We want a mecanum wheel robot car kit for schools and coding clubs, ages twelve and up. Kids build it in class, then program it to drive in any direction, follow a line of 19 mm black tape, and stop for obstacles. It should notice a wall 2 m off and look at least 80 degrees to either side without turning the car. It also needs headlamps, a beeper and control from an infrared handset. Plan on 20,000 a year.

It has to fit a classroom shelf slot 240 mm long, 190 wide and 170 high, and weigh under 850 g with cells. I want 0.5 m/s on a flat floor, a 10 degree ramp without trouble, and 0.3 kg of the kids' own stuff on top. Keep 8 mm free under the body for mat edges. It should run 90 minutes on a charge. Schools already own protected 18650 cells (18.5 x 69 mm, 2600 mAh) and chargers, so use those, charged outside the car. Our lessons are written for the ESP32, and the boards must keep the Arduino Uno outline (68.6 x 53.3 mm) and header positions so that existing shields plug in.

Assembly is with a screwdriver and small pliers: no soldering, no glue, and it must come apart again for the next class. Somebody will push a motor plug into the wrong socket, and that mustn't burn anything. The kit should cost us no more than about 28 dollars without cells, so spend where it shows in the driving. How it's made and who supplies it is up to you.

**Design reasoning**

**What the wheels must carry and push**

I start at the limits: 0.85 kg of car plus 0.3 kg of load is 1.15 kg, or 11.3 N. The frame will have no springs, so on a hard, uneven floor one diagonal pair of wheels can take nearly everything. That is 5.6 N a wheel; I use 6 N.

On the 10 degree ramp the slope pulls back 11.3 × sin 10° = 2.0 N, and I allow 5 % of the weight, 0.6 N, for rolling drag. Shared by four wheels of 30 mm radius, that is (1.96 + 0.56) × 30 / 4 = 19 N mm each. A plastic-geared TT motor gives 20 N mm continuously, 80 N mm at stall and 200 rpm free at 6 V. Free speed on a 60 mm wheel is π × 0.06 × 200 / 60 = 0.63 m/s. Level drag of 4 N mm costs about a twentieth of that, so about 0.6 m/s remains. A metal-geared motor would last longer, but four of them would eat the cost aim. With all four wheels pulling, the TT motor fits with little to spare on the ramp, so I buy it.

**Two plates, with the motors between them**

A single plate with the motors hung beneath it would save a plate and six pillars. But a gearbox is 22.5 mm wide on edge, so that plate's underside would lie above 41 mm. The line sensor would need stilts of some 22 mm, and nothing would lie between the motors' solder tags and the floor. I pay for the second plate. The lower deck's underside is 14.5 mm above the floor and the motors lie just above it. Six bought brass pillars, 40 mm long, carry the upper deck with the electronics.

Both decks are 3 mm acrylic, laser cut. Moulded trays might cost less each at 20,000 a year, but they need two large tools, and a changed module would mean changing steel. I would rather spend tool money on the wheels.

Each gearbox bolts to an aluminium block, 14 × 6 × 24 mm, screwed to the deck from below. The wheel's middle is 41.5 mm outboard of the block's middle. At stall the slanted rollers also push sideways at the floor, 16 mm below the deck's middle, with 80 / 30 = 2.7 N. Together that is 6 × 41.5 + 2.7 × 16, about 290 N mm. The two M3 screws stand 3 mm from the block's edge and so hold about 100 N, where even a class 4.8 screw yields near 1.7 kN. In the deck I pretend that only the 14 mm strip under the block works, less its two holes: 7.3 × 3² / 6 = 11 mm³, or 26 MPa. Acrylic breaks near 70. A 2 mm deck would see 60 MPa, so 3 mm it is. But the holes' edges see about double, so repeated stalls must show whether the deck lasts or needs wider blocks. The blocks are sawn from flat bar, drilled and tapped, because metal threads survive repeated classes.

**Round wheels from nine barrels**

Each wheel has nine rollers at 45 degrees, centred 24.2 mm from the axle. A roller is 11.6 mm thick in the middle, 9.2 mm at the ends and 23 mm long. That barrel shape keeps the wheel round. Halfway between two rollers, 20 degrees from a roller's middle, the tread's end still reaches about 29.97 mm against 30.

There are 36 rollers in a car. Ball bearings at both ends would be 72 pieces; even at ten cents each that is 7.20 dollars, a quarter of the budget. So a polypropylene sleeve turns on a plain 2 mm steel pin, with a soft TPE tread moulded over it. Taken as a central load, 6 N bends the pin by 6 × 23.8 / 4 = 36 N mm, which is 45 MPa in steel.

Two moulded ABS hub halves trap the pins. The outer half grips each pin by 0.08 mm, so the rollers stand up by themselves, and funnels in the inner half gather the free ends as five screws close the wheel. The lobes that hold the pins reach 28.7 mm, 1.3 mm short of the floor. Roller play, tread squash and camber can use up to 1 mm of that.

The top rollers of all four wheels must point to the car's middle, so there are two right-handed and two left-handed wheels. That means four hub moulds, each making 40,000 halves a year. Caps and couplings serve both hands. The acetal coupling pushes onto the motor shaft's flats and drives the hub by a tapered hexagon, both 0.04 mm tight, so reversing has no slack between shaft and hub. One 2 × 25 mm screw draws cap, hub and coupling onto the shaft. The acetal shaft is weakest at its flats just outside the gearbox: with the sideways push at the floor, (6 × 19 + 2.7 × 30) N mm over 10 mm³ is about 20 MPa, a third of acetal's yield. Each turn reverses the bending, so its fatigue life is to be tested.

**Power and wrong plugs**

At work I expect 1.3 A at 7.4 V, 9.6 W. One cell holds 2.6 Ah × 3.7 V = 9.6 Wh: an hour at best. Two in series give two hours, and enough voltage for 6 V motors. They lie in a bought box across the tail, with a slide switch.

The ESP32 controller keeps the Uno outline and stands on 14 mm pillars; a shield on top drives the motors. Each motor has its own bridge and a resettable 0.5 A fuse. The four motor sockets are alike, so a swap only turns the wrong wheel. The shield's spare supply socket is a slimmer type. Its mouth is 4.9 − 2 × 0.7 = 3.5 mm wide, and a motor plug is 4.15 mm thick, so it cannot enter.

**Looking around, and keeping leads out of the way**

Three fixed distance sensors would see only three directions. One ultrasonic board on a 9 g servo sweeps 90 degrees each way. Taking the head as 20 g at 20 mm from the axis, reaching 500 degrees a second in 0.05 s needs about 1.4 N mm, against the servo's 50 N mm. The servo's own output carries the head. Face and foot are one ABS moulding, 2.5 mm thick, with a mould slide from below for the foot.

Motor and line sensor leads rise through 20 mm holes in the upper deck. Most signal leads arch high from nose to shield in three ties, which leaves the head's lead slack to follow its turn. Lamp, receiver, buzzer and line boards lie flat on the decks, with their solder joints in cut openings.

**Building it**

The line sensor and pillars go onto the lower deck first, then the motors on their blocks. The upper deck gets its small boards, servo, head and battery box on the bench. It is lowered over the leads and screwed down; controller and shield follow. Couplings and wheels go on next, then plugs, ties, cells and lid. A wheel comes off with one screw. The servo's two nuts sit close to its case and need the pliers. The battery box's four countersunk screws have cross recesses like all the others, as hex sockets would need a 2 mm key.

**Against the brief**

- Size: met, 211 × 172 mm and about 148 mm to the top of the lead loop, against 240 × 190 × 170.
- Mass under 850 g: 730 g estimated, to be weighed.
- Load of 0.3 kg: met for a still load by the sums above, if it lies on the car's centre line; the life of deck and shafts is open. The battery box's lid is the only clear flat place for it.
- 0.5 m/s: met by calculation, about 0.6 m/s while the motors get 6 V.
- Ramp: to be tested. Straight up it takes 19 of the motors' 20 N mm, and that rests on my drag figure. On one diagonal pair it is 38, so the maker must confirm that overload, or stronger motors are needed.
- 8 mm underneath: to be tested under load. The line sensor's screw tips are lowest, 9.1 mm up with the wheels unloaded. Roller play and tread squash take some of that, and each degree that the motor blocks tilt takes 41.5 × sin 1° = 0.7 mm more. M3 × 8 screws would lift the tips to 11.1 mm.
- 90 minutes: two hours estimated, to be tested.
- Looking 80 degrees aside: met, 90. The leads pass only about 2 mm outside the head's sweep, so tying them badly will make it rub.
- Wall at 2 m, stopping for obstacles and driving in any direction: to be tested.
- Tape line: to be tested. The sensors stand 11 mm above the floor, and their contrast there is unproven.
- Lamps, beeper, handset receiver, ESP32, Uno pattern and 18650 cells: met. But an existing shield fits only in place of the motor shield, which needs sockets on top, tall enough to clear its upright plugs and their leads, before the car can drive with both. The handset, not in the model yet, is to be a bought one that sends NEC code at 38 kHz, the receiver's own frequency, and has a screwed cell door. As the receiver looks to the left, control from the right is to be tested.
- Tools and dismantling: met for the tools, as every screw has a cross recess; missed in one detail of dismantling, as the three cable ties must be cut and renewed. Before release the leads must get ties that open by hand. Still to be worked out is a closure that grips the loose bundle at the nose and whose bigger head stays clear of the turning head. The tapping screws of the wheels and the head bite into plastic, so how many classes their holes last is to be tested.
- Wrong motor plug: met at the motor and supply sockets; to be tested at the four-way bus socket, which is of the motor plugs' family; missed on the bare pin headers, as a plug of 2.5 mm pitch slides onto their pins 2.54 mm apart. A standing motor is only 6 V / 0.95 A, about 6 Ω, and between a 5 V pin and the signal pin beside it that passes far more than the ESP32 bears, so before release the motors must get plugs and sockets of a coarser pitch, tried against all the shield's sockets and pins. Pitch alone doesn't settle it: in the three-row headers pins also stand 2.54 × √2 = 3.6 mm apart across a corner, near the common pitch of 3.96. Bigger plugs also need new places on the shield and new runs for their leads. The model still has the old motor plugs and sockets, as well as the cable ties that must be cut.
- Ages twelve and up: not shown. Europe's toy rules reach up to 14, so their safety tests are still due.
- 28 dollars: not costed; parts and moulds must be priced before release. Bought plastic gear motors, plain roller pins and untooled decks serve it.

Three more weak spots stay open. Without springs, a bump can unload a wheel and the car drifts. Without encoders, the program cannot even out the motors' speeds. And in the worst case the hub lobes clear the floor by only about 0.3 mm, so carpet is out, even thin, and whether the lobes rub on the schools' mats is to be tested. The buyer must still say whether drift and hard floors only will do; if not, the car needs a pivoting axle that keeps all wheels loaded, the motors need encoders and the lobes a shorter reach.

design.py (build123d, millimetres) builds the pieces and their assembly, and ends with product, the parts list, where each made piece names the folder of its shop programs. Its other words: bodies: what moves as one, the first standing still; joins: how the copies of a body hold; joints: a tree, each at 0 in the pose drawn; couples: gears, screws, belts and cables; rolls: how it runs on the floor; cables: drawn only; order: each copy with the way it comes from, and how far; show: about six seconds of the product at work; along: threaded on before the wire is fixed; yearly: how many are made in a year; spec: the ratings, loads, sizes and flows of such a product; drives: what moves each axis; tools: tool points with their payload. Part 1 of 3:

FILE: design.py
"""ESP32 robot car kit: two acrylic decks, four mecanum wheels and a panning ultrasonic head.

The nose points to -x and the car's left side is -y.
"""

import functools
import math

from build123d import *


UP = (Align.CENTER, Align.CENTER, Align.MIN)
DOWN = (Align.CENTER, Align.CENTER, Align.MAX)
SIDES = (-1, 1)

# Decks and pillars
DECK_T = 3
LOWER_Z = 14.5  # floor clearance
PILLAR_L = 40
SHORT_PILLAR_L = 14
PILLAR_AF = 4.7
PILLAR_STUD = 6
PILLAR_THREAD = 9
LOWER_TOP = LOWER_Z + DECK_T
UPPER_Z = LOWER_TOP + PILLAR_L
UPPER_TOP = UPPER_Z + DECK_T
M3_HOLE = 3.4
M3_CLOSE = 3.1  # where a screw also locates
M2_HOLE = 2.4
JOINT_RELIEF = 2.8  # width of the openings that take the boards' solder joints
NOTCH_DEPTH = 12
DECK_EDGE = [(-109, 43.5, 8), (-68, 54, 3), (-56, 54, 1), (-42, 42, 2), (42, 42, 2), (56, 54, 1), (68, 54, 3), (102, 44.5, 3), (102, 38.5, 2.5), (96.5, 35, 2)]  # x, y, corner radius
PILLARS = [(x, s * y) for x, y in ((-97, 42), (0, 37.5), (97, 42)) for s in SIDES]
CABLE_HOLE_X = 37
CABLE_HOLE_D = 20
STRAP_SLOT = (3.2, 11)
STRAP_SLOTS = [(x, s * 23) for x in (-104.5, 91) for s in SIDES]
LOWER_SPARE_HOLES = [(-15.5, 17.5), (-15.5, -17.5), (20.5, 17.5), (20.5, -17.5), (-6.5, 30), (-21, -22), (27.5, -21.5), (75, 7.5), (75, -7.5)]  # unused on this car
UPPER_SPARE_HOLES = [(-103, 0, 6), (-72, 41, 8), (-72, -41, 8), (-93, 13, M3_HOLE), (-93, -13, M3_HOLE), (34, 33, M3_HOLE), (34, -33, M3_HOLE)]  # x, y, diameter

# TT gear motor; its own z axis is the output shaft, the motor lies at -x
AXLE_X = 66.5
GEARBOX_Y = 34.5  # its inner face
GEARBOX_W = 22.5
GEARBOX_T = 18.8
GEARBOX_MID = GEARBOX_T / 2
GEARBOX_FRONT = 11.3
GEARBOX_BACK = -26
GEARBOX_WALL = 1.3
NECK_END = -38.5
NECK_T = 17.4
HOOK_X = -30.5
GEARBOX_BOLTS = [(-20.5, s * 8.75) for s in SIDES]
GEARBOX_SCREWS = [(-23.7, s * 5.8) for s in SIDES]
SHAFT_D = 5.4
SHAFT_FLATS = 3.7
SHAFT_OUT = 9
CAN_D = 20.2
CAN_FLATS = 15.2
CAN_FRONT = -25.5
CAN_BACK = -45.5
END_CAP_BACK = -50.5
MOTOR_TAG = (-48, 7, 0.5)
STRAP_W = 10.5
STRAP_T = 0.7
TT_MODULE = 0.5
TT_STAGES = [(9, 27), (10, 36), (18, 28), (12, 34)]  # driving and driven teeth, 48 to 1 in all
TT_PIN_X = -TT_MODULE * sum(TT_STAGES[-1]) / 2

# Motor bracket
BRACKET_W = 14
BRACKET_T = 6
BRACKET_H = 24
BRACKET_TAPS = (-4, 4)
BRACKET_TAP_DEPTH = 8.5
BRACKET_DRILL_DEPTH = 10.5
BRACKET_HOLE = 3.3

# Mecanum wheel; its own z axis is the axle, z = 0 is where the hub halves meet
WHEEL_R = 30
WHEEL_HALF = 13
ROLLERS = 9
ROLLER_ANGLE = 45
ROLLER_D = 11.6
ROLLER_END_D = 9.2
ROLLER_L = 23
ROLLER_CIRCLE = WHEEL_R - ROLLER_D / 2
CORE_L = 23.4
CORE_D = 5
CORE_END_D = 4.6
PIN_D = 2
PIN_L = 28
PIN_GRIP = 0.08  # of the outer hub half, which holds the rollers up until the wheel is closed
PIN_PLAY = 0.1  # in the inner hub half
PIN_END_PLAY = 0.15  # at each end
SEAT_THROAT = 8.3  # where a pin's seat begins to flare
SEAT_FLARE = 20  # degrees
CORE_BORE = PIN_D + 0.15
CORE_LAND = 6  # the straight middle of the bore
CORE_DRAFT = 0.5  # degrees, from there to both ends
ROLLER_SEAT = CORE_L / 2 + 0.2  # from a roller's middle to the face of a lobe
CREST_R = 17.3
FLANGE_BORE_R = 17.1
FLANGE_UNDER = 9.2
FLANGE_PARTING = 10
LOBE_R = WHEEL_R - 1.3  # the rollers' play, the treads' squash and the wheel's camber take 1 of it at most
LOBE = [(0, 24.9, 0.08), (5.5, 24, 0), (9.5, 23.8, 0), (12, 24.9, 0.25), (14.3, 27.1, 0.75), (17.5, 28.3, 0.97), (22, LOBE_R, 1), (26.5, 28.45, 0.97), (30.5, 27.5, 0.68), (35, 26, 0.25)]  # degrees past the roller, reach, swell
LOBE_CROWN = 2.3  # how much fuller than the flange a lobe is outside
LOBE_BELLY = 7  # and inside, where it takes the pin
LOBE_CORING = (22, 29.5)  # radius and degrees of the hollow under a lobe
DRUM_R = 16.1
HUB_WALL = 1.8
HUB_FILLET = 0.6
HUB_SCREWS = 5
HUB_SCREW_CIRCLE = 13.7
HUB_SCREW_SEAT = 2
HUB_BOSS_D = 4.4
HUB_BOSS_TOP = 7.8
HUB_PILOT = 1.6
HUB_PILOT_DEPTH = 6.7
HUB_PEGS = (36, 180)  # degrees: the halves go together one way only
HUB_PEG_D = 2.2
HUB_PEG_L = 2
INNER_RECESS_R = 16.4
INNER_RECESS_Z = 9.7
CAP_R = 14.2
CAP_SEAT = 5.3
CAP_PARTING = 9
CAP_TOP = 12.2
CAP_RIM = 1.5
CAP_HUB_R = 3.9
CAP_BORE_R = 2.9
CAP_PLAY = 0.3  # on the diameter
CAP_GATE_FLAT = 0.35  # depth of the flat on its rim that keeps the gate's stub off the hub
AXLE_SCREW_SEAT = 6.5
COUPLING_D = 9
COUPLING_AF = 7
COUPLING_GRIP = 0.04  # a push fit on the shaft's flats and in the hub, so that the wheel has no lost motion
COUPLING_TAPER = 0.6  # degrees, of the hexagon and of its socket: the wheel screw draws them together
MOULDED_PLAY = 0.25  # between two moulded pieces
COUPLING_HEX_L = 6.7
COUPLING_WEB = 10.7  # from its outer end to the motor shaft's tip
COUPLING_SOCKET = 8
WHEEL_Y = GEARBOX_Y + GEARBOX_T + SHAFT_OUT + COUPLING_WEB
CORNERS = {"front left": (-1, -1, 92), "front right": (-1, 1, 88), "rear left": (1, -1, -45), "rear right": (1, 1, 10)}  # x side, y side, turn of the wheel

# Micro servo; its own z axis is the output, z = 0 the underside of its ears
PAN_X = -72.6
SERVO_L = 22.8
SERVO_W = 12.2
SERVO_MID = 5.3
SERVO_EARS = 32.3
SERVO_EAR_T = 2.5
SERVO_HOLES = [(SERVO_MID + s * 13.9, 0) for s in SIDES]
SERVO_TOP = 6.8
SERVO_COLLAR = 10.8
SERVO_BOTTOM = -15.9
SERVO_FLOOR_SEAM = -11.5
SERVO_WALL = 0.7
SERVO_LEAD_Z = -13
SERVO_LEAD_WAY = (1.5, 5)  # depth from the case and width of the notch that its lead passes
SPLINE_D = 4.8
SPLINE_TEETH = 20
SPLINE_TOP = 13.8
SERVO_STAGES = [(9, 46, 0.2), (10, 50, 0.2), (10, 38, 0.25), (10, 30, 0.3)]  # driving teeth, driven teeth, module: 291 to 1
SERVO_PIN_X = 6
SERVO_MOTOR_X = 11.5

# Head, about the pan axis
HEAD_T = 2.5
FOOT_TOP = UPPER_TOP + 14.5
FOOT_Z = FOOT_TOP - HEAD_T
FOOT_DRAFT = 0.6  # degrees
FACE_X = -10.6  # its front
FACE_BACK = FACE_X + HEAD_T
FACE_EDGE = [(17, 0, 14), (25.4, 8.5, 12), (24.2, 26, 20), (26.6, 36.8, 3), (12, 32.8, 20)]  # y, height over the foot, corner radius
FACE_ROOT = 2.2  # the fillet of plastic behind the face
FOOT_EDGE = [(-12.2, 10.5, 1), (-7, 11, 2), (-1, 16.5, 3), (5, 16.5, 2)]
EYE_Z = 16.5  # over the foot
EYE_Y = 13
EYE_D = 16
EYE_L = 12
HORN_HUB_D = 7.2
HORN_REACH = 14.5
HORN_T = 1.5
HORN_SCREW_Y = 12

# Circuit boards
BOARD_T = 1.6
PITCH = 2.54  # pin headers
POST = 0.64
GRIP = 0.03  # of bars, contacts and splines on what they are pushed over
POST_SEAT = POST - GRIP
BAR_H = 2.5
ANGLED_H = 4  # an angled header's pins over the board
SOCKET_H = 8.5
PLUG_L = 14
SONAR_EDGE = [(-23.5, 11, 2), (23.5, 11, 2)]
SONAR_HOLES = [(a * 20.5, b * 8.3) for a in SIDES for b in SIDES]
SONAR_HEADER_Y = 8.2
MODULE_EDGE = [(-19, 11.5, 1.5), (11, 11.5, 1.5)]  # lamp, buzzer and receiver; the origin lies between the screws
MODULE_HOLES = [(0, s * 8) for s in SIDES]
MODULE_HEADER_X = 4.5
LAMP_X = -8.3  # the LED's legs
BUZZER_X = -11
RECEIVER_X = -11.5
RECEIVER_LEGS = 0.8  # behind its middle
MODULES = {"left lamp": (-88.5, -27.5, 0), "right lamp": (-88.5, 27.5, 0), "receiver": (-52, -35, 90), "buzzer": (-52, 35, -90)}  # x, y, turn
LINE_X = -79.5
LINE_EDGE = [(-20.5, 16, 1.5), (-10.5, 16, 1), (-10.5, 11.5, 1), (11, 11.5, 1.5)]
LINE_EYES = [(-15.5, y) for y in (-11.5, 0, 11.5)]
SENSOR_LENSES = 3.1  # apart
LINE_WINDOW = (7.5, 29.5)

# Controller and shield have the Arduino Uno R3 outline and headers, and the controller its holes
UNO_AT = (30.8, -35.5)
UNO_EDGE = [(0, 0, 1), (66.04, 0, 0.6), (66.04, 2.54, 1), (68.58, 5.08, 1), (68.58, 37.85, 1), (66.04, 40.39, 1), (66.04, 51.82, 1), (64.52, 53.34, 1), (0, 53.34, 1)]
UNO_HOLES = [(13.97, 2.54), (66.04, 7.62), (66.04, 35.56), (15.24, 50.8)]  # the last has no room for a screw head
UNO_HOLE = 3.2
UNO_ROWS = {"power": (8, 36.83, 2.54), "analog": (6, 57.15, 2.54), "high": (10, 30.23, 50.8), "low": (8, 54.61, 50.8)}  # pins, middle
JACK_AT = (-3.8, 8.2)  # its mouth
JACK_AXIS = 6.3
JACK_LUGS = [(13.7, 0), (7.7, 0), (10.7, -4.7)]  # DC-005: pin, sleeve and switch, from its mouth
JACK_SLOT = (3, 1)  # for its flat lugs
SHIELD_Z = BOARD_T + SOCKET_H + BAR_H
XH_SOCKETS = {"front left": (4.6, 29, 180), "front right": (14.6, 29, 180), "rear left": (4.6, 21, 0), "rear right": (14.6, 21, 0)}  # JST XH: middle and turn
XH_PITCH = 2.5
XH_PLUG_TOP = 9.6
I2C_SOCKET = (47.4, 31.4)  # JST XH, four ways
POWER_SOCKET = (5.3, 3.5)  # between its pins; it stays empty
SPOX_BODY = (7.4, 4.9, 5.9)
SPOX_PITCH = 2.5
SPOX_OFFSET = 0.65  # of the body from its pins
SPOX_WALL = 0.7
SHIELD_HEADERS = {  # columns, rows, middle
    "serial": (4, 1, 59.2, 44.3), "sonar": (4, 1, 59.2, 38.6), "line": (5, 1, 60.5, 32.5), "i2c": (4, 3, 59.2, 24),
    "lamps": (3, 3, 47, 23.4), "sensors": (3, 3, 47, 13.6), "servos": (3, 3, 58, 13.6)}

# Battery box for two 18650 cells
BOX_X = 62.5
BOX_W = 42
BOX_L = 90
BOX_H = 22
BOX_SEAM = 14
BOX_WALL = 1.4
BOX_FLOOR = 2
BOX_SCREWS = [(0, y) for y in (-30, -10, 10, 30)]  # between the cells, clear of their sleeves
CELL_D = 18.5  # 18650 with its protection circuit
CELL_L = 69
CELL_X = 9.7
CELL_Y = 1.5
CELL_Z = BOX_FLOOR + CELL_D / 2
CELL_SPRING = 4  # as fitted, 9 free
LID_TAB = (7, 4, 0.7)  # width, drop below the seam, thickness; at the left end
LID_ARM = (1.2, 2.8)  # thickness, width
LID_ARM_GAP = 0.5  # from the walls, so that it bends all the way from the roof
LID_BARB = 0.4
LID_BARB_Z = BOX_SEAM - 2.6
SWITCH_AT = (9, 10.5)  # x, z in the left end
SWITCH_KNOB = 4
SWITCH_TRAVEL = 3
BOX_LEAD = (-16, 9)
DC_PLUG_L = 34

# Leads
WIRE_D = 1.3
MOTOR_WIRE_D = 1.4
BATTERY_WIRE_D = 1.8
MOTOR_TIE_X = -40  # its middle
TIE_BORE = 9.5
TIES = [((-70, 11, 127.5), (-0.1, 1, 0)), ((-39, 70, 127.5), (1, 0.1, 0.25)), ((5, 17, 133.5), (0.1, -0.65, -0.75))]  # middle, way of the bundle
TIE_HEADS = (150, 200, 200)  # degrees round the bundle
SPARE_PLUG = ((-71, -9, 123), (0.25, -0.35, -0.9))


def rounded_outline(corners):
    """A face through corners (x, y, radius)."""
    with BuildSketch(mode=Mode.PRIVATE) as outline:
        Polygon(*[c[:2] for c in corners], align=None)
        for x, y, radius in corners:
            if radius:
                fillet(outline.vertices().sort_by_distance((x, y, 0))[0], radius)
    face = outline.face()
    return face if face.normal_at().Z > 0 else -face


def both_sides(half):
    """Corners mirrored about the x axis, anticlockwise."""
    return [(x, -y, r) for x, y, r in half] + half[::-1]


def turned(*points):
    """A profile of (radius, z) or (radius, z, corner radius), ready to revolve about z."""
    return Plane.XZ * rounded_outline([(*point, 0)[:3] for point in points])


def flatted(diameter, flats):
    """A circle with two flats along x."""
    with BuildSketch(mode=Mode.PRIVATE) as section:
        Circle(diameter / 2)
        Rectangle(diameter, flats, mode=Mode.INTERSECT)
    return section.face()


def gear_outline(teeth, module):
    """Involute teeth at 20 degrees with backlash; one tooth lies on +x."""
    pitch_r = teeth * module / 2
    base_r = pitch_r * math.cos(math.radians(20))
    involute = lambda r: math.tan(a := math.acos(min(base_r / r, 1))) - a
    half = lambda r: (math.pi / 2 - 0.2) / teeth + involute(pitch_r) - involute(r)
    flank = [(r, half(r)) for r in (pitch_r - 1.2 * module, pitch_r, pitch_r + 0.9 * module)]
    tooth = [(r, -a) for r, a in flank] + flank[::-1]
    return Face(Wire.make_polygon([(r * math.cos(t := a + k * math.tau / teeth), r * math.sin(t)) for k in range(teeth) for r, a in tooth]))


def polar(radius, degrees):
    return radius * math.cos(math.radians(degrees)), radius * math.sin(math.radians(degrees))


# ---------------------------------------------------------------- chassis

BRACKETS = [(sx * (AXLE_X + GEARBOX_BOLTS[0][0]), sy * (GEARBOX_Y - BRACKET_T / 2)) for sx, sy, _ in CORNERS.values()]
BRACKET_BOLTS = [WHEEL_R - LOWER_TOP + y for _, y in GEARBOX_BOLTS]
LINE_PLACE = Pos(LINE_X, 0, LOWER_TOP)
MODULE_PLACES = {name: Pos(x, y, UPPER_TOP) * Rot(0, 0, turn) for name, (x, y, turn) in MODULES.items()}
SERVO_PLACE = Pos(PAN_X, 0, UPPER_TOP)
BOX_PLACE = Pos(BOX_X, 0, UPPER_TOP)
UNO_PLACE = Pos(*UNO_AT, UPPER_TOP + SHORT_PILLAR_L) * Rot(0, 0, 90)


def in_plan(place, points):
    return [tuple((place * Pos(*point)).position)[:2] for point in points]


def deck_blank():
    """What both decks share: outline, pillar holes and cable openings."""
    with BuildSketch(mode=Mode.PRIVATE) as blank:
        add(rounded_outline(both_sides(DECK_EDGE)))
        with Locations(*PILLARS):
            Circle(M3_HOLE / 2, mode=Mode.SUBTRACT)
        with GridLocations(2 * CABLE_HOLE_X, 0, 2, 1):
            Circle(CABLE_HOLE_D / 2, mode=Mode.SUBTRACT)
    return blank.sketch


def make_lower_deck():
    with BuildPart() as deck:
        with BuildSketch():
            add(deck_blank())
            with Locations(*STRAP_SLOTS):
                RectangleRounded(*STRAP_SLOT, 0.8, mode=Mode.SUBTRACT)
            with Locations(*in_plan(LINE_PLACE, MODULE_HOLES), *LOWER_SPARE_HOLES):
                Circle(M3_HOLE / 2, mode=Mode.SUBTRACT)
            with Locations(*BRACKETS):  # a close hole and a short slot set each axle square within 1 degree
                with Locations((BRACKET_TAPS[0], 0)):
                    Circle(M3_CLOSE / 2, mode=Mode.SUBTRACT)
                with Locations((BRACKET_TAPS[1], 0)):
                    SlotCenterToCenter(0.5, M3_CLOSE, mode=Mode.SUBTRACT)
            with Locations(*in_plan(LINE_PLACE, [(MODULE_HEADER_X, 0)])):  # under the header's five joints
                SlotCenterToCenter(4 * PITCH, JOINT_RELIEF, rotation=90, mode=Mode.SUBTRACT)
            with Locations(in_plan(LINE_PLACE, LINE_EYES)[1]):
                RectangleRounded(*LINE_WINDOW, 1, mode=Mode.SUBTRACT)  # the line sensor's eyes stand through it
        extrude(amount=DECK_T)
    return deck.part


def make_upper_deck():
    screws = [p for place in MODULE_PLACES.values() for p in in_plan(place, MODULE_HOLES)] + in_plan(UNO_PLACE, UNO_HOLES) + in_plan(BOX_PLACE, BOX_SCREWS)
    with BuildPart() as deck:
        with BuildSketch():
            add(deck_blank())
            with Locations(*STRAP_SLOTS[2:]):
                RectangleRounded(*STRAP_SLOT, 0.8, mode=Mode.SUBTRACT)
            with Locations(*screws):
                Circle(M3_HOLE / 2, mode=Mode.SUBTRACT)
            for x, y, diameter in UPPER_SPARE_HOLES:
                with Locations((x, y)):
                    Circle(diameter / 2, mode=Mode.SUBTRACT)
            for name, (x, y, turn) in MODULES.items():  # under each module's solder joints
                with Locations(Location((x, y), turn)):
                    with Locations((MODULE_HEADER_X, 0)):
                        SlotCenterToCenter(2 * PITCH, JOINT_RELIEF, rotation=90, mode=Mode.SUBTRACT)
                    if "lamp" in name:
                        with Locations((LAMP_X, 0)):
                            SlotCenterToCenter(PITCH, JOINT_RELIEF, rotation=90, mode=Mode.SUBTRACT)
                    else:  # these legs lie so near the deck's edge that their opening is a notch
                        with Locations((RECEIVER_X + RECEIVER_LEGS + JOINT_RELIEF / 2, 0)):
                            RectangleRounded(NOTCH_DEPTH, 2 * PITCH + JOINT_RELIEF, 1.2, align=(Align.MAX, Align.CENTER), mode=Mode.SUBTRACT)
            with Locations((PAN_X + SERVO_MID, 0)):  # window of a 9 g servo, its screw slots open to it
                RectangleRounded(SERVO_L + 0.5, SERVO_W + 0.5, 0.5, mode=Mode.SUBTRACT)
                SlotCenterToCenter(SERVO_HOLES[1][0] - SERVO_HOLES[0][0], M2_HOLE, mode=Mode.SUBTRACT)
                with Locations((-SERVO_L / 2, 0)):  # the lead's way as the servo goes in, under its front ear
                    RectangleRounded(2 * SERVO_LEAD_WAY[0], SERVO_LEAD_WAY[1], 0.5, mode=Mode.SUBTRACT)
        extrude(amount=DECK_T)
    return deck.part


def make_motor_bracket():
    with BuildPart() as bracket:
        Box(BRACKET_W, BRACKET_T, BRACKET_H, align=UP)
        with Locations(*[Plane.XZ * Pos(0, z) for z in BRACKET_BOLTS]):  # TT gear motor's holes, 17.5 apart
            Hole(BRACKET_HOLE / 2)
        with Locations(*[(x, 0) for x in BRACKET_TAPS]):  # M3, from below
            Cylinder(1.5, BRACKET_TAP_DEPTH, align=UP, mode=Mode.SUBTRACT)
            Cylinder(1.25, BRACKET_DRILL_DEPTH, align=UP, mode=Mode.SUBTRACT)
    return bracket.part


# ---------------------------------------------------------------- mecanum wheel


def roller_plane(along=0):
    """Square to the first roller's axis of a right-handed wheel, so far along from the roller's middle."""
    return Plane((ROLLER_CIRCLE, 0, 0), x_dir=(1, 0, 0), z_dir=(0, *polar(1, ROLLER_ANGLE))).offset(along)


def flange_ring(sweep):
    """One contour of the flange: sweep 0 is the crest, 90 the rim and 180 the root of its underside."""
    rise, share = polar(1, sweep)
    if rise > 0:
        plain, extra = WHEEL_HALF - FLANGE_PARTING - 0.6 * share, LOBE_CROWN * share ** 2
    else:
        plain, extra = FLANGE_PARTING - FLANGE_UNDER, LOBE_BELLY * math.sin(share * math.pi / 2) ** 2
    turns = [(angle + k * 360 / ROLLERS, reach, swell) for k in range(ROLLERS) for angle, reach, swell in LOBE]
    points = [Vector(*polar(CREST_R + share * (reach - CREST_R), angle), FLANGE_PARTING + rise * (plain + extra * swell)) for angle, reach, swell in turns]
    return Wire([Edge.make_spline(points, periodic=True, parameters=[t[0] for t in turns] + [360])])


def roller_arch(along, radius):
    """An arch over the roller, open and flared toward the middle of the wheel."""
    (x, y), flare, depth = polar(radius, 8), 1.1, 8
    with BuildSketch(roller_plane(along), mode=Mode.PRIVATE) as arch:
        with BuildLine():
            ThreePointArc((x, -y), (0, -radius), (-x, -y))
            Polyline((-x, -y), (-x - flare, depth - y), (x + flare, depth - y), (x, -y))
        make_face()
    return arch.sketch


def roller_pocket():
    """Room for one roller's end."""
    with BuildPart(mode=Mode.PRIVATE) as pocket:
        loft([roller_arch(ROLLER_SEAT, ROLLER_END_D / 2 + 0.5), roller_arch(3, ROLLER_D / 2 + 0.9)])
    return pocket.part


def pin_seat(width):
    """The slot that holds a pin's end. Toward the other hub half it opens as a funnel, which gathers a pin that stands 0.7 off"""
    half, end, depth = width / 2, PIN_L / 2 + PIN_END_PLAY, 4
    tip = roller_plane(end).from_local_coords((0, half))
    flare = depth * math.tan(math.radians(SEAT_FLARE))

    def plan(z, wider=0):
        outline = rounded_outline([(-half - wider, 0, 0), (half + wider, 0, 0), (half + wider, tip.Y + wider, 0.7 + wider), (-half - wider, tip.Y + wider, 0.7 + wider)])
        return Pos(ROLLER_CIRCLE, 0, z) * outline

    with BuildPart(mode=Mode.PRIVATE) as seat:
        loft([plan(WHEEL_HALF), plan(SEAT_THROAT), plan(SEAT_THROAT - depth, flare)], ruled=True)
        with BuildSketch(roller_plane(ROLLER_SEAT - 3)):  # the floor lies along the pin, and the end square to it
            with Locations((0, -PIN_D / 2)):
                Rectangle(4 * PIN_D, 6 * PIN_D, align=(Align.CENTER, Align.MIN))
        extrude(amount=end - ROLLER_SEAT + 3, mode=Mode.INTERSECT)
    return seat.part


@functools.cache
def lobe_ring():
    with BuildPart(mode=Mode.PRIVATE) as ring:
        add(Solid.make_loft([flange_ring(sweep) for sweep in range(0, 181, 12)]))
        Hole(FLANGE_BORE_R)
        with PolarLocations(0, ROLLERS):
            add(roller_pocket(), mode=Mode.SUBTRACT)
        with Locations((0, 0, FLANGE_PARTING - 0.1)), PolarLocations(LOBE_CORING[0], ROLLERS, start_angle=LOBE_CORING[1]):
            Cone(1.7, 1.4, 7, align=DOWN, mode=Mode.SUBTRACT)
    return ring.part


def lobed_flange(seat_width):
    """The ring of lobes that both hub halves carry."""
    seat = pin_seat(seat_width)
    with BuildPart(mode=Mode.PRIVATE) as flange:
        add(lobe_ring())
        with PolarLocations(0, ROLLERS):
            add(seat, mode=Mode.SUBTRACT)
    return flange.part


def hub_screw_circle():
    return PolarLocations(HUB_SCREW_CIRCLE, HUB_SCREWS)


@functools.cache
def make_outer_hub_right_hand():
    lead = 0.4
    drum = [(0, 0), (DRUM_R, 0), (DRUM_R + 0.2, FLANGE_UNDER, HUB_FILLET), (FLANGE_BORE_R, FLANGE_UNDER), (FLANGE_BORE_R, WHEEL_HALF)]
    recess = [(CAP_R + lead, CAP_TOP + 0.1), (CAP_R, CAP_TOP - lead), (CAP_R, CAP_PARTING), (CAP_R - 0.3, HUB_WALL, HUB_FILLET), (3.25, HUB_WALL, HUB_FILLET), (3.1, CAP_SEAT), (0, CAP_SEAT)]
    with BuildPart() as hub:
        revolve(turned(*drum, *recess), Axis.Z)
        with Locations((0, 0, HUB_WALL)), hub_screw_circle():  # screw bosses
            Cone(HUB_BOSS_D / 2, HUB_BOSS_D / 2 - 0.15, HUB_BOSS_TOP - HUB_WALL, align=UP)
        with hub_screw_circle():
            Cone(HUB_PILOT / 2 + 0.04, HUB_PILOT / 2 - 0.04, HUB_PILOT_DEPTH, align=UP, mode=Mode.SUBTRACT)
        Cone(M2_HOLE / 2, M2_HOLE / 2 + 0.08, CAP_SEAT, align=UP, mode=Mode.SUBTRACT)
        with Locations(*[polar(HUB_SCREW_CIRCLE, angle) for angle in HUB_PEGS]):
            Cylinder(HUB_PEG_D / 2, HUB_PEG_L, align=DOWN)
        chamfer(hub.edges().group_by(Axis.Z)[0], lead)
        add(lobed_flange(PIN_D - PIN_GRIP))
    return hub.part


@functools.cache
def make_inner_hub_right_hand():
    floor, hex_end, bore, lead = INNER_RECESS_Z - HUB_WALL, COUPLING_HEX_L - 0.2, COUPLING_D / 2 + 0.15, 0.4
    drum = [(0, 0), (6, 0), (6.2, floor, HUB_FILLET), (DRUM_R - HUB_WALL - 0.15, floor, HUB_FILLET), (DRUM_R - HUB_WALL, 0), (DRUM_R, 0), (DRUM_R + 0.15, floor - 1), (FLANGE_BORE_R, floor - 0.3), (FLANGE_BORE_R, WHEEL_HALF)]
    recess = [(INNER_RECESS_R, WHEEL_HALF - lead), (INNER_RECESS_R - 0.3, INNER_RECESS_Z), (bore + lead, INNER_RECESS_Z), (bore + 0.05, INNER_RECESS_Z - lead), (bore, hex_end), (0, hex_end)]
    with BuildPart() as hub:
        revolve(turned(*drum, *recess), Axis.Z)
        with hub_screw_circle():
            Cone(3.05, 3.2, floor + 0.5, align=UP)
        with Locations(*[polar(HUB_SCREW_CIRCLE, -angle) for angle in HUB_PEGS]):
            Cone(2.2, 2.4, floor + 0.5, align=UP)
            Cone((HUB_PEG_D + MOULDED_PLAY) / 2 + 0.02, (HUB_PEG_D + MOULDED_PLAY) / 2 - 0.06, floor - 1, align=UP, mode=Mode.SUBTRACT)
        with BuildSketch(Plane.XY.offset(hex_end)):  # takes the coupling's hexagon
            RegularPolygon((COUPLING_AF - COUPLING_GRIP) / 2, 6, major_radius=False)
        extrude(amount=-hex_end, taper=COUPLING_TAPER, mode=Mode.SUBTRACT)
        chamfer(hub.faces().filter_by(Plane.XY).sort_by_distance((0, 0, hex_end))[0].inner_wires()[0].edges(), 0.3)
        with hub_screw_circle():
            Hole(M2_HOLE / 2)
            with Locations((0, 0, HUB_SCREW_SEAT)):
                Cone(2.05, 2.2, INNER_RECESS_Z - HUB_SCREW_SEAT, align=UP, mode=Mode.SUBTRACT)
        add(lobed_flange(PIN_D + PIN_PLAY))
    return hub.part


def make_outer_hub_left_hand():
    with BuildPart() as hub:
        mirror(make_outer_hub_right_hand(), Plane.XZ)
    return hub.part


def make_inner_hub_left_hand():
    with BuildPart() as hub:
        mirror(make_inner_hub_right_hand(), Plane.XZ)
    return hub.part


def roller_core_profile():
    return [(CORE_END_D / 2, -CORE_L / 2), (CORE_D / 2, 0), (CORE_END_D / 2, CORE_L / 2)]


def make_roller_core():
    """The hard sleeve that runs on the pin"""
    lead = 0.3
    mouth = CORE_BORE / 2 + (CORE_L / 2 - lead - CORE_LAND / 2) * math.tan(math.radians(CORE_DRAFT))
    half = [(mouth + lead, CORE_L / 2), (mouth, CORE_L / 2 - lead), (CORE_BORE / 2, CORE_LAND / 2)]
    bore = half + [(r, -z) for r, z in half[::-1]]
    with BuildPart() as core:
        revolve(turned(*roller_core_profile(), *bore), Axis.Z)
    return core.part


def make_roller_tread():
    end = ROLLER_L / 2
    with BuildPart() as tread:
        with BuildSketch(Plane.XZ) as barrel:
            with BuildLine():
                ThreePointArc((ROLLER_END_D / 2, -end), (ROLLER_D / 2, 0), (ROLLER_END_D / 2, end))
                Polyline((ROLLER_END_D / 2, end), (0, end), (0, -end), (ROLLER_END_D / 2, -end))
            make_face()
            fillet(barrel.vertices().group_by(Axis.X)[-1], 0.5)
        revolve(axis=Axis.Z)
        revolve(turned(*roller_core_profile(), (0, CORE_L / 2), (0, -CORE_L / 2)), Axis.Z, mode=Mode.SUBTRACT)
    return tread.part


def cap_windows():
    """The openings between five forked spokes; each fork straddles a screw boss of the hub."""
    fork, stem, branch, splay = 7, 2, 1.1, 29
    dx, dy = polar(CAP_R - fork, splay)
    crotch = fork + (branch * math.hypot(dx, dy) - stem / 2 * dx) / dy
    half = [(0, stem / 2), (fork, stem / 2), (fork + dx, stem / 2 + dy), (crotch + 1.2 * dx, 1.2 * dy)]
    with BuildSketch(mode=Mode.PRIVATE) as windows:
        Circle(CAP_R - CAP_RIM)
        Circle(CAP_HUB_R, mode=Mode.SUBTRACT)
        with PolarLocations(0, HUB_SCREWS):
            Polygon(*[(x, -y) for x, y in half], (crotch, 0), *half[::-1], align=None, mode=Mode.SUBTRACT)
        fillet(windows.vertices(), 0.3)
    return windows.faces()


def make_wheel_cap():
    """Drawn in the wheel's own frame. The wheel screw clamps the floor of its cup."""
    outer, rim, face = CAP_R - CAP_PLAY / 2, CAP_R - CAP_RIM, CAP_TOP - 0.3
    section = [(M2_HOLE / 2, CAP_SEAT), (outer - 0.2, CAP_SEAT), (outer, CAP_PARTING), (outer, CAP_TOP - 0.4), (outer - 0.4, CAP_TOP), (rim + 0.4, CAP_TOP), (rim + 0.1, face), (CAP_HUB_R - 0.1, face),
               (CAP_HUB_R - 0.3, CAP_TOP), (CAP_BORE_R + 0.2, CAP_TOP), (CAP_BORE_R, face), (CAP_BORE_R - 0.1, AXLE_SCREW_SEAT), (M2_HOLE / 2, AXLE_SCREW_SEAT)]
    with BuildPart() as cap:
        revolve(turned(*section), Axis.Z)
        for window in cap_windows():
            waist = Pos(0, 0, CAP_PARTING) * window
            extrude(waist, CAP_TOP - CAP_PARTING, dir=(0, 0, 1), mode=Mode.SUBTRACT)
            extrude(waist, CAP_PARTING - CAP_SEAT, dir=(0, 0, -1), taper=-1, mode=Mode.SUBTRACT)
        with Locations((0, 0, CAP_SEAT)), hub_screw_circle():  # notches over the bosses, which clock it
            Cone(HUB_BOSS_D / 2 + 0.15, HUB_BOSS_D / 2, HUB_BOSS_TOP + MOULDED_PLAY - CAP_SEAT, align=UP, mode=Mode.SUBTRACT)
        with Locations((0, 0, face)), PolarLocations(5.7, HUB_SCREWS):
            Box(2.6, 0.6, 0.6, mode=Mode.SUBTRACT)  # a flute down each spoke
        with BuildSketch(Plane.XY.offset(CAP_PARTING)) as gate_flat, Locations((CAP_GATE_FLAT - outer, 0)):
            Rectangle(CAP_RIM, CAP_R, align=(Align.MAX, Align.CENTER))
        extrude(amount=CAP_TOP - CAP_PARTING, mode=Mode.SUBTRACT)
        extrude(gate_flat.sketch, CAP_PARTING - CAP_SEAT, dir=(0, 0, -1), taper=-0.5, mode=Mode.SUBTRACT)
    return cap.part


def make_wheel_coupling():
    """Its own z = 0 is the end that bears on the outer hub half"""
    with BuildPart() as coupling:
        with BuildSketch(Plane.XY.offset(-COUPLING_HEX_L)):
            RegularPolygon(COUPLING_AF / 2, 6, major_radius=False)
        extrude(amount=COUPLING_HEX_L, taper=COUPLING_TAPER)
        chamfer(coupling.faces().sort_by(Axis.Z)[-1].edges(), 0.4)
        with Locations((0, 0, -COUPLING_WEB)):  # widest at the socket's floor, so that its parting line and gate lie outside the hub
            Cone(COUPLING_D / 2, COUPLING_D / 2 - 0.05, COUPLING_WEB - COUPLING_HEX_L, align=UP)
            Cone(COUPLING_D / 2 - 0.15, COUPLING_D / 2, COUPLING_SOCKET, align=DOWN)
        with BuildSketch(Plane.XY.offset(-COUPLING_WEB)):  # TT motor shaft, 5.4 with flats 3.7 apart
            add(flatted(SHAFT_D, SHAFT_FLATS - COUPLING_GRIP))
        extrude(amount=-COUPLING_SOCKET, mode=Mode.SUBTRACT)
        chamfer(coupling.faces().sort_by(Axis.Z)[0].inner_wires()[0].edges(), 0.4)
        Hole(M2_HOLE / 2)
    return coupling.part


# ---------------------------------------------------------------- head


def face_outline():
    """x runs across the car, y is the height over the foot."""
    return rounded_outline(FACE_EDGE + [(-x, y, r) for x, y, r in FACE_EDGE[::-1]])


def foot_top(x):
    """The foot's upper face falls toward the rear by its draft."""
    return -max(x, FACE_BACK) * math.tan(math.radians(FOOT_DRAFT))


def make_head_bracket():
    """Face and foot in one piece. Its origin lies on the pan axis, where the horn sits on the foot."""
    front, rear = FOOT_EDGE[0][0] - 1, FOOT_EDGE[-1][0] + 1
    with BuildPart() as bracket:
        with BuildSketch(Plane.XY.offset(-HEAD_T)):
            add(rounded_outline(both_sides(FOOT_EDGE)))
            Circle((HORN_HUB_D + 0.4) / 2, mode=Mode.SUBTRACT)
            with GridLocations(0, 2 * HORN_SCREW_Y, 1, 2):
                Circle(0.85, mode=Mode.SUBTRACT)
        extrude(amount=2 * HEAD_T)
        with BuildSketch(Plane.XZ):
            Polygon((front, -HEAD_T), (rear, -HEAD_T), *[(x, foot_top(x)) for x in (rear, FACE_BACK, front)], align=None)
        extrude(amount=EYE_D + EYE_Y, both=True, mode=Mode.INTERSECT)
        with BuildSketch(Plane.YZ.offset(FACE_X)):
            add(face_outline())
            with Locations((0, EYE_Z)):
                with GridLocations(2 * EYE_Y, 0, 2, 1):
                    Circle(EYE_D / 2 + 0.25, mode=Mode.SUBTRACT)
                with Locations(*SONAR_HOLES):
                    Circle(M2_HOLE / 2, mode=Mode.SUBTRACT)
                with Locations((0, SONAR_HEADER_Y)):
                    RectangleRounded(4 * PITCH, 3, 1, mode=Mode.SUBTRACT)  # clears the header's solder joints
        extrude(amount=HEAD_T)
        with BuildSketch(Plane.XZ), Locations((FACE_BACK, 0)):
            Polygon((0, 0), (FACE_ROOT, 0), (0, FACE_ROOT), align=None)
        extrude(amount=FOOT_EDGE[0][1] - 0.5, both=True)
    return bracket.part


# ---------------------------------------------------------------- bare circuit boards


def bare_board(corners, holes=(), hole=UNO_HOLE):
    with BuildPart() as board:
        with BuildSketch():
            add(rounded_outline(corners))
            for centre in holes:
                with Locations(centre):
                    Circle(hole / 2, mode=Mode.SUBTRACT)
        extrude(amount=BOARD_T)
    return board.part


def make_controller_board():
    with BuildPart() as board:
        add(bare_board(UNO_EDGE, UNO_HOLES))
        with BuildSketch():
            for x, y in JACK_LUGS:
                with Locations((JACK_AT[0] + x, JACK_AT[1] + y)):
                    SlotOverall(*JACK_SLOT, rotation=0 if y else 90)
        extrude(amount=BOARD_T, mode=Mode.SUBTRACT)
    return board.part


def make_shield_board():
    return bare_board(UNO_EDGE)


def make_sonar_board():
    return bare_board(both_sides(SONAR_EDGE), SONAR_HOLES, 2.2)


def make_line_sensor_board():
    return bare_board(both_sides(LINE_EDGE), MODULE_HOLES)


def make_lamp_board():
    return bare_board(both_sides(MODULE_EDGE), MODULE_HOLES)


def make_buzzer_board():
    return bare_board(both_sides(MODULE_EDGE), MODULE_HOLES)


def make_receiver_board():
    return bare_board(both_sides(MODULE_EDGE), MODULE_HOLES)


# ---------------------------------------------------------------- bought: fasteners


def make_pan_screw(d, length, head_d, head_h, point=0):
    """Cross-recessed; a tapping screw has a point."""
    tip = [(0.2, -length), (d / 2, point - length)] if point else [(0.38 * d, -length), (d / 2, 0.12 * d - length)]
    with BuildPart() as screw:
        revolve(turned((0, -length), *tip, (d / 2, 0), (head_d / 2, 0), (head_d / 2, head_h), (0, head_h)), Axis.Z)
        fillet(screw.edges().filter_by(GeomType.CIRCLE).sort_by(Axis.Z)[-1], 0.55 * head_h)
        with Locations((0, 0, head_h)), PolarLocations(0, 2, angular_range=180):
            Box(0.52 * head_d, 0.13 * head_d, 1.1 * head_h, mode=Mode.SUBTRACT)
    return screw.part


def make_countersunk_screw():
    """Cross-recessed"""
    with BuildPart() as screw:
        revolve(turned((0, -8), (1.2, -8), (1.5, -7.7), (1.5, -1.65), (3.15, 0), (0, 0)), Axis.Z)
        with PolarLocations(0, 2, angular_range=180):
            Box(3, 0.6, 2.2, mode=Mode.SUBTRACT)
    return screw.part


def make_nut(d, flats, height):
    with BuildPart() as nut:
        with BuildSketch():
            RegularPolygon(flats / 2, 6, major_radius=False)
        extrude(amount=height)
        corner, bevel = 0.6 * flats, 0.16 * height
        revolve(turned((d / 2, 0), (flats / 2 - 0.05, 0), (corner, bevel), (corner, height - bevel), (flats / 2 - 0.05, height), (d / 2, height)), Axis.Z, mode=Mode.INTERSECT)
    return nut.part


def make_pillar(length, stud=0):
    with BuildPart() as pillar:
        with BuildSketch():
            RegularPolygon(PILLAR_AF / 2, 6, major_radius=False)
        extrude(amount=length)
        with Locations((0, 0, length)):
            Cylinder(1.5, PILLAR_THREAD + 1, align=DOWN, mode=Mode.SUBTRACT)
        if stud:
            Cylinder(1.5, stud, align=DOWN)
        else:
            Cylinder(1.5, PILLAR_THREAD + 1, align=UP, mode=Mode.SUBTRACT)
    return pillar.part


def make_roller_pin():
    with BuildPart() as pin:
        Cylinder(PIN_D / 2, PIN_L, align=UP)
        chamfer(pin.edges().filter_by(GeomType.CIRCLE), 0.2)
    return pin.part


def make_cable_tie():
    with BuildPart() as tie:
        Cylinder(TIE_BORE / 2 + 0.8, 2)
        with BuildSketch(), Locations((0, TIE_BORE / 2 + 0.8)):
            RectangleRounded(4, 2, 0.6)
        extrude(amount=1.7, both=True)
        Hole(TIE_BORE / 2)
    return tie.part


# ---------------------------------------------------------------- bought: TT gear motor


def along_motor(x):
    """Square to the motor's axis; the sketch's x runs across the gearbox's width."""
    return Plane((x, 0, GEARBOX_MID), x_dir=(0, 1, 0), z_dir=(1, 0, 0))


@functools.cache
def gearbox_case():
    edge = [(GEARBOX_BACK, GEARBOX_W / 2, 0.6), (GEARBOX_FRONT, GEARBOX_W / 2, 5)]
    room = [(GEARBOX_BACK + 1.7, GEARBOX_W / 2 - GEARBOX_WALL, 0.5), (GEARBOX_FRONT - GEARBOX_WALL, GEARBOX_W / 2 - GEARBOX_WALL, 3.7)]
    with BuildPart(mode=Mode.PRIVATE) as case:
        extrude(rounded_outline(both_sides(edge)), GEARBOX_T)
        chamfer(case.edges().group_by(Axis.Z)[0] + case.edges().group_by(Axis.Z)[-1], 0.4)
        extrude(along_motor(GEARBOX_BACK) * flatted(GEARBOX_W - 0.3, NECK_T), NECK_END - GEARBOX_BACK)
        with Locations((GEARBOX_FRONT + 2.3, 0, GEARBOX_MID)):  # front lug
            Box(5.4, 5.2, 2.8)
            with Locations((0.3, 0)):
                Cylinder(1.3, 3, mode=Mode.SUBTRACT)
        with Locations((HOOK_X, 0, GEARBOX_MID)):  # hooks for the strap
            Box(2, 5, NECK_T + 3.4)
            with Locations(*[(0.8, 0, s * (NECK_T / 2 + 1.25)) for s in SIDES]):  # their lips, and the windows that these are moulded through
                Box(3.6, 5, 0.9)
            with Locations((1.8, 0)):
                Box(1.6, 5, NECK_T, mode=Mode.SUBTRACT)
        with Locations((TT_PIN_X, 0, GEARBOX_T)):  # locating peg
            Cylinder(2, 1.8, align=UP)
        extrude(Pos(0, 0, GEARBOX_WALL) * rounded_outline(both_sides(room)), GEARBOX_T - 2 * GEARBOX_WALL, mode=Mode.SUBTRACT)
        with Locations(*GEARBOX_BOLTS):
            Cylinder(2.3, GEARBOX_T - 0.5, align=UP)
        with Locations(*[(x, y, 0.5) for x, y in GEARBOX_SCREWS]):
            Cylinder(2, GEARBOX_T - 1, align=UP)
        extrude(along_motor(CAN_FRONT) * flatted(CAN_D, CAN_FLATS), NECK_END - CAN_FRONT, mode=Mode.SUBTRACT)
        with Locations(along_motor(CAN_FRONT)):
            Cylinder(3.1, 2, align=UP, mode=Mode.SUBTRACT)
        with Locations(*GEARBOX_BOLTS):
            Hole(1.55)
        with Locations(*[(x, y, GEARBOX_T) for x, y in GEARBOX_SCREWS]):
            CounterBoreHole(0.85, 1.65, 1.3, 14)
        Hole(SHAFT_D / 2 + 0.05)
        with Locations((TT_PIN_X, 0, GEARBOX_MID)):
            Cylinder(1, GEARBOX_T - 1, mode=Mode.SUBTRACT)
    return case.part


def make_gearbox_half(keep):
    with BuildPart() as half:
        add(gearbox_case())
        split(bisect_by=Plane.XY.offset(GEARBOX_MID), keep=keep)
    return half.part


def make_gearbox_pin():
    with BuildPart() as pin:
        with Locations((TT_PIN_X, 0, GEARBOX_MID)):
            Cylinder(1, GEARBOX_T - 1)
    return pin.part


def make_stepped_gear(bore, *steps):
    """steps: (teeth, module, from, to), or (0, diameter, from, to) for a plain hub"""
    with BuildPart() as gear:
        for teeth, size, low, high in steps:
            with BuildSketch(Plane.XY.offset(low)):
                add(gear_outline(teeth, size)) if teeth else Circle(size / 2)
            extrude(amount=high - low)
        Hole(bore / 2)
    return gear.part

def make_crown_gear():
    """Face teeth for the motor's pinion, over the pinion of the second stage"""
    (pinion, crown), (small, _) = TT_STAGES[:2]
    radius, pitch_z = crown * TT_MODULE / 2, GEARBOX_MID - pinion * TT_MODULE / 2
    root = pitch_z - 1.2 * TT_MODULE
    with BuildPart() as gear:
        add(make_stepped_gear(2.1, (0, 3.6, GEARBOX_WALL + 0.1, 2.4), (small, TT_MODULE, 2.4, 5.3), (0, 2 * radius + 1.2, 5.3, root), (0, 3.6, root, 12.3)))
        with BuildPart(mode=Mode.PRIVATE) as tooth:
            with BuildSketch(Plane.YZ.offset(radius)):
                Polygon((-0.5, root), (0.5, root), (0.12, pitch_z + 0.35), (-0.12, pitch_z + 0.35), align=None)
            extrude(amount=0.5, both=True)
        with PolarLocations(0, crown):
            add(tooth.part)
    return gear.part


def make_output_shaft():
    top = GEARBOX_T + SHAFT_OUT
    with BuildPart() as shaft:
        with BuildSketch(Plane.XY.offset(-SHAFT_OUT)):
            add(flatted(SHAFT_D, SHAFT_FLATS))
        extrude(amount=SHAFT_OUT)
        Cylinder(SHAFT_D / 2, GEARBOX_T + 0.6, align=UP)  # full size through both bearings; the second gear idles on it
        with BuildSketch(Plane.XY.offset(14.7)):
            add(gear_outline(TT_STAGES[3][1], TT_MODULE))
        extrude(amount=2.6)
        with BuildSketch(Plane.XY.offset(GEARBOX_T)):
            add(flatted(SHAFT_D, SHAFT_FLATS))
        extrude(amount=SHAFT_OUT)
        chamfer(shaft.edges().group_by(Axis.Z)[0] + shaft.edges().group_by(Axis.Z)[-1], 0.3)
        with Locations((0, 0, top), (0, 0, -SHAFT_OUT)):  # pilots of the wheel screw
            Cylinder(0.8, 19, mode=Mode.SUBTRACT)
    return shaft.part


def make_motor_can():
    with BuildPart() as can:
        extrude(along_motor(CAN_FRONT) * flatted(CAN_D, CAN_FLATS), CAN_BACK - CAN_FRONT)
        extrude(along_motor(CAN_FRONT - 0.6) * flatted(CAN_D - 1.2, CAN_FLATS - 1.2), CAN_BACK - CAN_FRONT, mode=Mode.SUBTRACT)
        with Locations(along_motor(CAN_FRONT)):
            Cylinder(3.05, 1.7, align=UP)  # front bush
            Cylinder(1.03, 6, mode=Mode.SUBTRACT)
    return can.part


def make_motor_magnets():
    """Two ferrite arcs"""
    with BuildPart() as magnets:
        with BuildSketch(along_motor(CAN_FRONT - 2.5)):
            Circle(CAN_D / 2 - 0.6)
            Rectangle(CAN_D, 11, mode=Mode.INTERSECT)
            Circle(6.7, mode=Mode.SUBTRACT)
        extrude(amount=-12)
    return magnets.part


def make_motor_brushes():
    """The two brush leaves with their solder tags."""
    x, y, z = MOTOR_TAG
    with BuildPart(mode=Mode.PRIVATE) as leaves:
        with BuildSketch(along_motor(x)):
            for s in SIDES:
                Polygon(*[(s * a, b) for a, b in ((y, z - GEARBOX_MID), (y + 0.3, z - GEARBOX_MID), (y + 0.3, -3), (2.1, -1), (2.1, 1.5), (1.8, 1.5), (1.8, -1.2), (y, -3.2))][::s], align=None)
        extrude(amount=1, both=True)
    return leaves.part


def make_motor_end_cap():
    with BuildPart() as cap:
        extrude(along_motor(CAN_BACK) * flatted(CAN_D, CAN_FLATS), END_CAP_BACK - CAN_BACK)
        fillet(cap.faces().sort_by(Axis.X)[0].edges(), 1)
        extrude(along_motor(CAN_BACK) * flatted(CAN_D - 2.4, CAN_FLATS - 2.4), -3.8, mode=Mode.SUBTRACT)
        with Locations(along_motor(END_CAP_BACK)):
            Cylinder(5, 2, align=DOWN)  # rear bush
            with Locations((0, 0, -1.2)):
                Cylinder(3.9, 1, align=DOWN, mode=Mode.SUBTRACT)
            Cylinder(1.03, 6, mode=Mode.SUBTRACT)
            with Locations((0, 0, 3.6)), GridLocations(CAN_D, 0, 2, 1):  # where the can's tabs fold in
                Box(1.2, 4, 2.8, mode=Mode.SUBTRACT)
        with BuildSketch(Plane.XY.offset(GEARBOX_MID + CAN_FLATS / 2)), Locations((CAN_BACK - 2, 0)):  # a ring in its outer flat
            Circle(1.7)
            Circle(1.3, mode=Mode.SUBTRACT)
        extrude(amount=-0.3, mode=Mode.SUBTRACT)
        add(make_motor_brushes(), mode=Mode.SUBTRACT)
    return cap.part


def make_motor_rotor():
    """Three wound poles and the commutator; z runs toward the gears from the can's front"""
    with BuildPart() as rotor:
        with BuildSketch(Plane.XY.offset(-4)):
            Circle(6.3)
            with PolarLocations(5, 3, start_angle=60):
                Rectangle(5, 1.6, mode=Mode.SUBTRACT)
        extrude(amount=-9)
        with Locations((0, 0, -8.5)), PolarLocations(3.2, 3):
            Box(3, 5, 13)
        with Locations((0, 0, MOTOR_TAG[0] - CAN_FRONT + 1)):
            Cylinder(1.75, 5)
        with Locations((0, 0, 8)):
            Cylinder(1, 8 + CAN_FRONT - END_CAP_BACK + 2, align=DOWN)
    return rotor.part


def make_motor_strap():
    with BuildPart() as strap:
        with Locations(along_motor(HOOK_X + 3)):
            Box(STRAP_W, NECK_T + 2 * STRAP_T, HOOK_X + 3 - END_CAP_BACK + STRAP_T, align=DOWN)
        fillet(strap.faces().sort_by(Axis.X)[0].edges().filter_by(Axis.Y), 2)
        with Locations(along_motor(HOOK_X + 3)):
            Box(STRAP_W, NECK_T, HOOK_X + 3 - END_CAP_BACK, align=DOWN, mode=Mode.SUBTRACT)
        with Locations(along_motor(END_CAP_BACK)):
            Cylinder(7.8, STRAP_T, align=DOWN)
            Cylinder(5.1, 4, mode=Mode.SUBTRACT)
        with Locations((HOOK_X, 0, GEARBOX_MID)):
            Box(2, 5.4, 2 * GEARBOX_T, mode=Mode.SUBTRACT)
    return strap.part


def make_motor_tie():
    """Round the can and the strap; on the inner side it pins both leads to the strap."""
    outside, inside = NECK_T / 2 + STRAP_T, -NECK_T / 2 - STRAP_T - MOTOR_WIRE_D
    half = [(6.2, inside, 2), (10.4, -4, 6), (10.4, 4, 6), (6.2, outside, 2)]
    with BuildPart() as tie:
        with BuildSketch(along_motor(MOTOR_TIE_X)):
            loop = rounded_outline(half + [(-a, b, r) for a, b, r in half[::-1]])
            add(Face(loop.outer_wire().offset_2d(0.6)))
            with Locations((-7.5, outside - 0.6)):
                RectangleRounded(4, 3.6, 1)
            add(loop, mode=Mode.SUBTRACT)
        extrude(amount=1.25, both=True)
    return tie.part


# ---------------------------------------------------------------- bought: micro servo


@functools.cache
def servo_case():
    inside = (SERVO_L - 2 * SERVO_WALL, SERVO_W - 2 * SERVO_WALL)
    with BuildPart(mode=Mode.PRIVATE) as case:
        with Locations((SERVO_MID, 0, SERVO_BOTTOM)):
            Box(SERVO_L, SERVO_W, SERVO_TOP - SERVO_BOTTOM, align=UP)
        with Locations((SERVO_MID, 0)):
            Box(SERVO_EARS, SERVO_W, SERVO_EAR_T, align=UP)
        fillet(case.edges().filter_by(Axis.Z).filter_by(lambda e: e.length > SERVO_EAR_T + 0.1 or abs(e.center().X - SERVO_MID) > SERVO_L / 2 + 1), 0.5)
        with BuildSketch(Plane.XY.offset(SERVO_TOP)):
            Circle(5.9)
            with Locations((SERVO_PIN_X, 0)):
                Circle(2.9)
        extrude(amount=SERVO_COLLAR - SERVO_TOP)
        for low, high in ((SERVO_BOTTOM + SERVO_WALL, 1), (1.9, SERVO_TOP - SERVO_WALL)):  # motor room and gear room
            with Locations((SERVO_MID, 0, low)):
                Box(*inside, high - low, align=UP, mode=Mode.SUBTRACT)
        with BuildSketch(Plane.XY.offset(SERVO_TOP - 1)):
            Circle(5.9 - SERVO_WALL)
            with Locations((SERVO_PIN_X, 0)):
                Circle(2.9 - SERVO_WALL)
        extrude(amount=SERVO_COLLAR - SERVO_TOP + 0.2, mode=Mode.SUBTRACT)
        with Locations((0, 0, SERVO_COLLAR)):
            Hole(SPLINE_D / 2 + 0.05, 1)
        with Locations((0, 0, 0.5), (SERVO_PIN_X, 0, 0.9)):
            Cylinder(0.6, 9.5, align=UP, mode=Mode.SUBTRACT)
        with Locations((SERVO_MOTOR_X, 0, 0.5)):
            Cylinder(1.6, 2, align=UP, mode=Mode.SUBTRACT)
        with Locations(*SERVO_HOLES):
            Hole(1.05)
        with Locations((SERVO_MID - SERVO_L / 2, 0, SERVO_LEAD_Z)):  # the lead's way out
            Box(3, 4.4, 1.7, mode=Mode.SUBTRACT)
    return case.part


def make_servo_case_part(low, high):
    with BuildPart() as part:
        add(servo_case())
        with Locations((0, 0, low)):
            Box(4 * SERVO_L, 2 * SERVO_W, high - low, align=UP, mode=Mode.INTERSECT)
    return part.part


def make_servo_motor():
    with BuildPart() as motor:
        with BuildSketch(Plane.XY.offset(1)), Locations((SERVO_MOTOR_X, 0)):
            add(flatted(10, 8), rotation=90)
        extrude(amount=-12.5)
        with Locations((SERVO_MOTOR_X, 0, 1)):
            Cylinder(1.6, 0.9, align=UP)
            Cylinder(0.43, 6, mode=Mode.SUBTRACT)
    return motor.part


def make_servo_pinion():
    """On the motor's shaft"""
    with BuildPart() as pinion:
        with BuildSketch(Plane.XY.offset(2.1)):
            add(gear_outline(SERVO_STAGES[0][0], SERVO_STAGES[0][2]))
        extrude(amount=1.6)
        with Locations((0, 0, -1.9)):
            Cylinder(0.4, 4.2, align=UP)
    return pinion.part


def make_servo_potentiometer():
    """With the two gear pins"""
    with BuildPart() as potentiometer:
        with Locations((0, 0, 1)):
            Cylinder(4.8, 5, align=DOWN)
            Cylinder(0.6, 7, align=UP)
        with Locations((SERVO_PIN_X, 0, 0.9)):
            Cylinder(0.6, 9.5, align=UP)
    return potentiometer.part


def make_servo_board():
    with BuildPart() as board:
        with Locations((SERVO_MID + 1.5, 0, -11.5)):
            Box(17.5, 9.5, 0.8, align=DOWN)
        with Locations((2.5, 0, -12.3)):
            Box(4.9, 3.9, 1.5, align=DOWN)
    return board.part


def spline_outline(diameter=SPLINE_D):
    return Face(Wire.make_polygon([polar(diameter / 2 - 0.25 * (k % 2), k * 180 / SPLINE_TEETH) for k in range(2 * SPLINE_TEETH)]))


def make_servo_output():
    with BuildPart() as output:
        with BuildSketch(Plane.XY.offset(6.3)):
            add(gear_outline(*SERVO_STAGES[3][1:]))
        extrude(amount=3.5)
        with Locations((0, 0, 9)):
            Cylinder(SPLINE_D / 2, SERVO_COLLAR + 0.3 - 9, align=UP)
        extrude(Pos(0, 0, SERVO_COLLAR) * spline_outline(), SPLINE_TOP - SERVO_COLLAR)
        Cylinder(0.63, 8.1, align=UP, mode=Mode.SUBTRACT)
        with Locations((0, 0, SPLINE_TOP)):
            Hole(0.8, 4.8)
    return output.part


def make_servo_horn():
    under = FOOT_TOP - UPPER_TOP
    with BuildPart() as horn:
        with BuildSketch(Plane.XY.offset(under)):
            add(rounded_outline([(2, -HORN_REACH, 1.9), (2.9, 0, 0), (2, HORN_REACH, 1.9), (-2, HORN_REACH, 1.9), (-2.9, 0, 0), (-2, -HORN_REACH, 1.9)]))
            with Locations(*[(0, s * (HORN_SCREW_Y - 2 * k)) for s in SIDES for k in range(4)]):
                Circle(0.52, mode=Mode.SUBTRACT)
        extrude(amount=HORN_T)
        with Locations((0, 0, SERVO_COLLAR + 0.5)):
            Cylinder(HORN_HUB_D / 2, under + HORN_T - SERVO_COLLAR - 0.5, align=UP)
        extrude(Pos(0, 0, SERVO_COLLAR) * spline_outline(SPLINE_D - GRIP), SPLINE_TOP - SERVO_COLLAR, mode=Mode.SUBTRACT)
        with Locations((0, 0, under + HORN_T)):
            CounterBoreHole(1.1, 2.3, under + HORN_T - SPLINE_TOP - 1)
    return horn.part


# ---------------------------------------------------------------- bought: connectors and sensors; z = 0 is the board's face

# Legs are drawn down to the board's face. They go on through plated holes and stand 1.4 out of the underside, in the decks' and the head's openings


def posts(columns, rows=1):
    return GridLocations(PITCH, PITCH, columns, rows)


def make_header_bar(columns, rows=1):
    with BuildPart() as bar:
        with BuildSketch():
            Rectangle(columns * PITCH, rows * PITCH - 0.04)
            with GridLocations(PITCH, rows * PITCH, columns - 1, 2):
                Rectangle(0.5, 0.5, rotation=45, mode=Mode.SUBTRACT)
            with posts(columns, rows):
                Rectangle(POST_SEAT, POST_SEAT, mode=Mode.SUBTRACT)
        extrude(amount=BAR_H)
    return bar.part


def make_header_pins(columns, rows=1):
    with BuildPart() as pins:
        with posts(columns, rows):
            Box(POST, POST, BAR_H + 6, align=UP)
    return pins.part


def make_angled_pins(columns):
    """They rise and bend toward +y."""
    half = POST / 2
    bend = [(-half, 0, 0), (half, 0, 0), (half, ANGLED_H - half, 0.4), (8, ANGLED_H - half, 0), (8, ANGLED_H + half, 0), (-half, ANGLED_H + half, 0.4 + POST)]
    with BuildPart() as pins:
        for k in range(columns):
            extrude(Plane.YZ.offset((k - (columns - 1) / 2) * PITCH) * rounded_outline(bend), half, both=True)
    return pins.part


def make_jumper_plug(ways):
    """Its mouth is at z = 0; the wires leave at the top."""
    with BuildPart() as plug:
        Box(ways * PITCH, PITCH - 0.04, PLUG_L, align=UP)
        with posts(ways):
            Box(POST_SEAT, POST_SEAT, 6.5, align=UP, mode=Mode.SUBTRACT)
            with Locations((0, 0, PLUG_L)):
                Box(1.8, 1.8, 1.5, align=DOWN, mode=Mode.SUBTRACT)
            with Locations((0, -PITCH / 2, 5.5)):
                Box(1.5, 0.8, 3, mode=Mode.SUBTRACT)  # window of the contact's latch
    return plug.part


def make_socket_strip(ways):
    with BuildPart() as strip:
        Box(ways * PITCH + 0.3, PITCH - 0.04, SOCKET_H, align=UP)
        with Locations((0, 0, SOCKET_H)), posts(ways):
            Box(POST_SEAT, POST_SEAT, 6.5, align=DOWN, mode=Mode.SUBTRACT)
    return strip.part
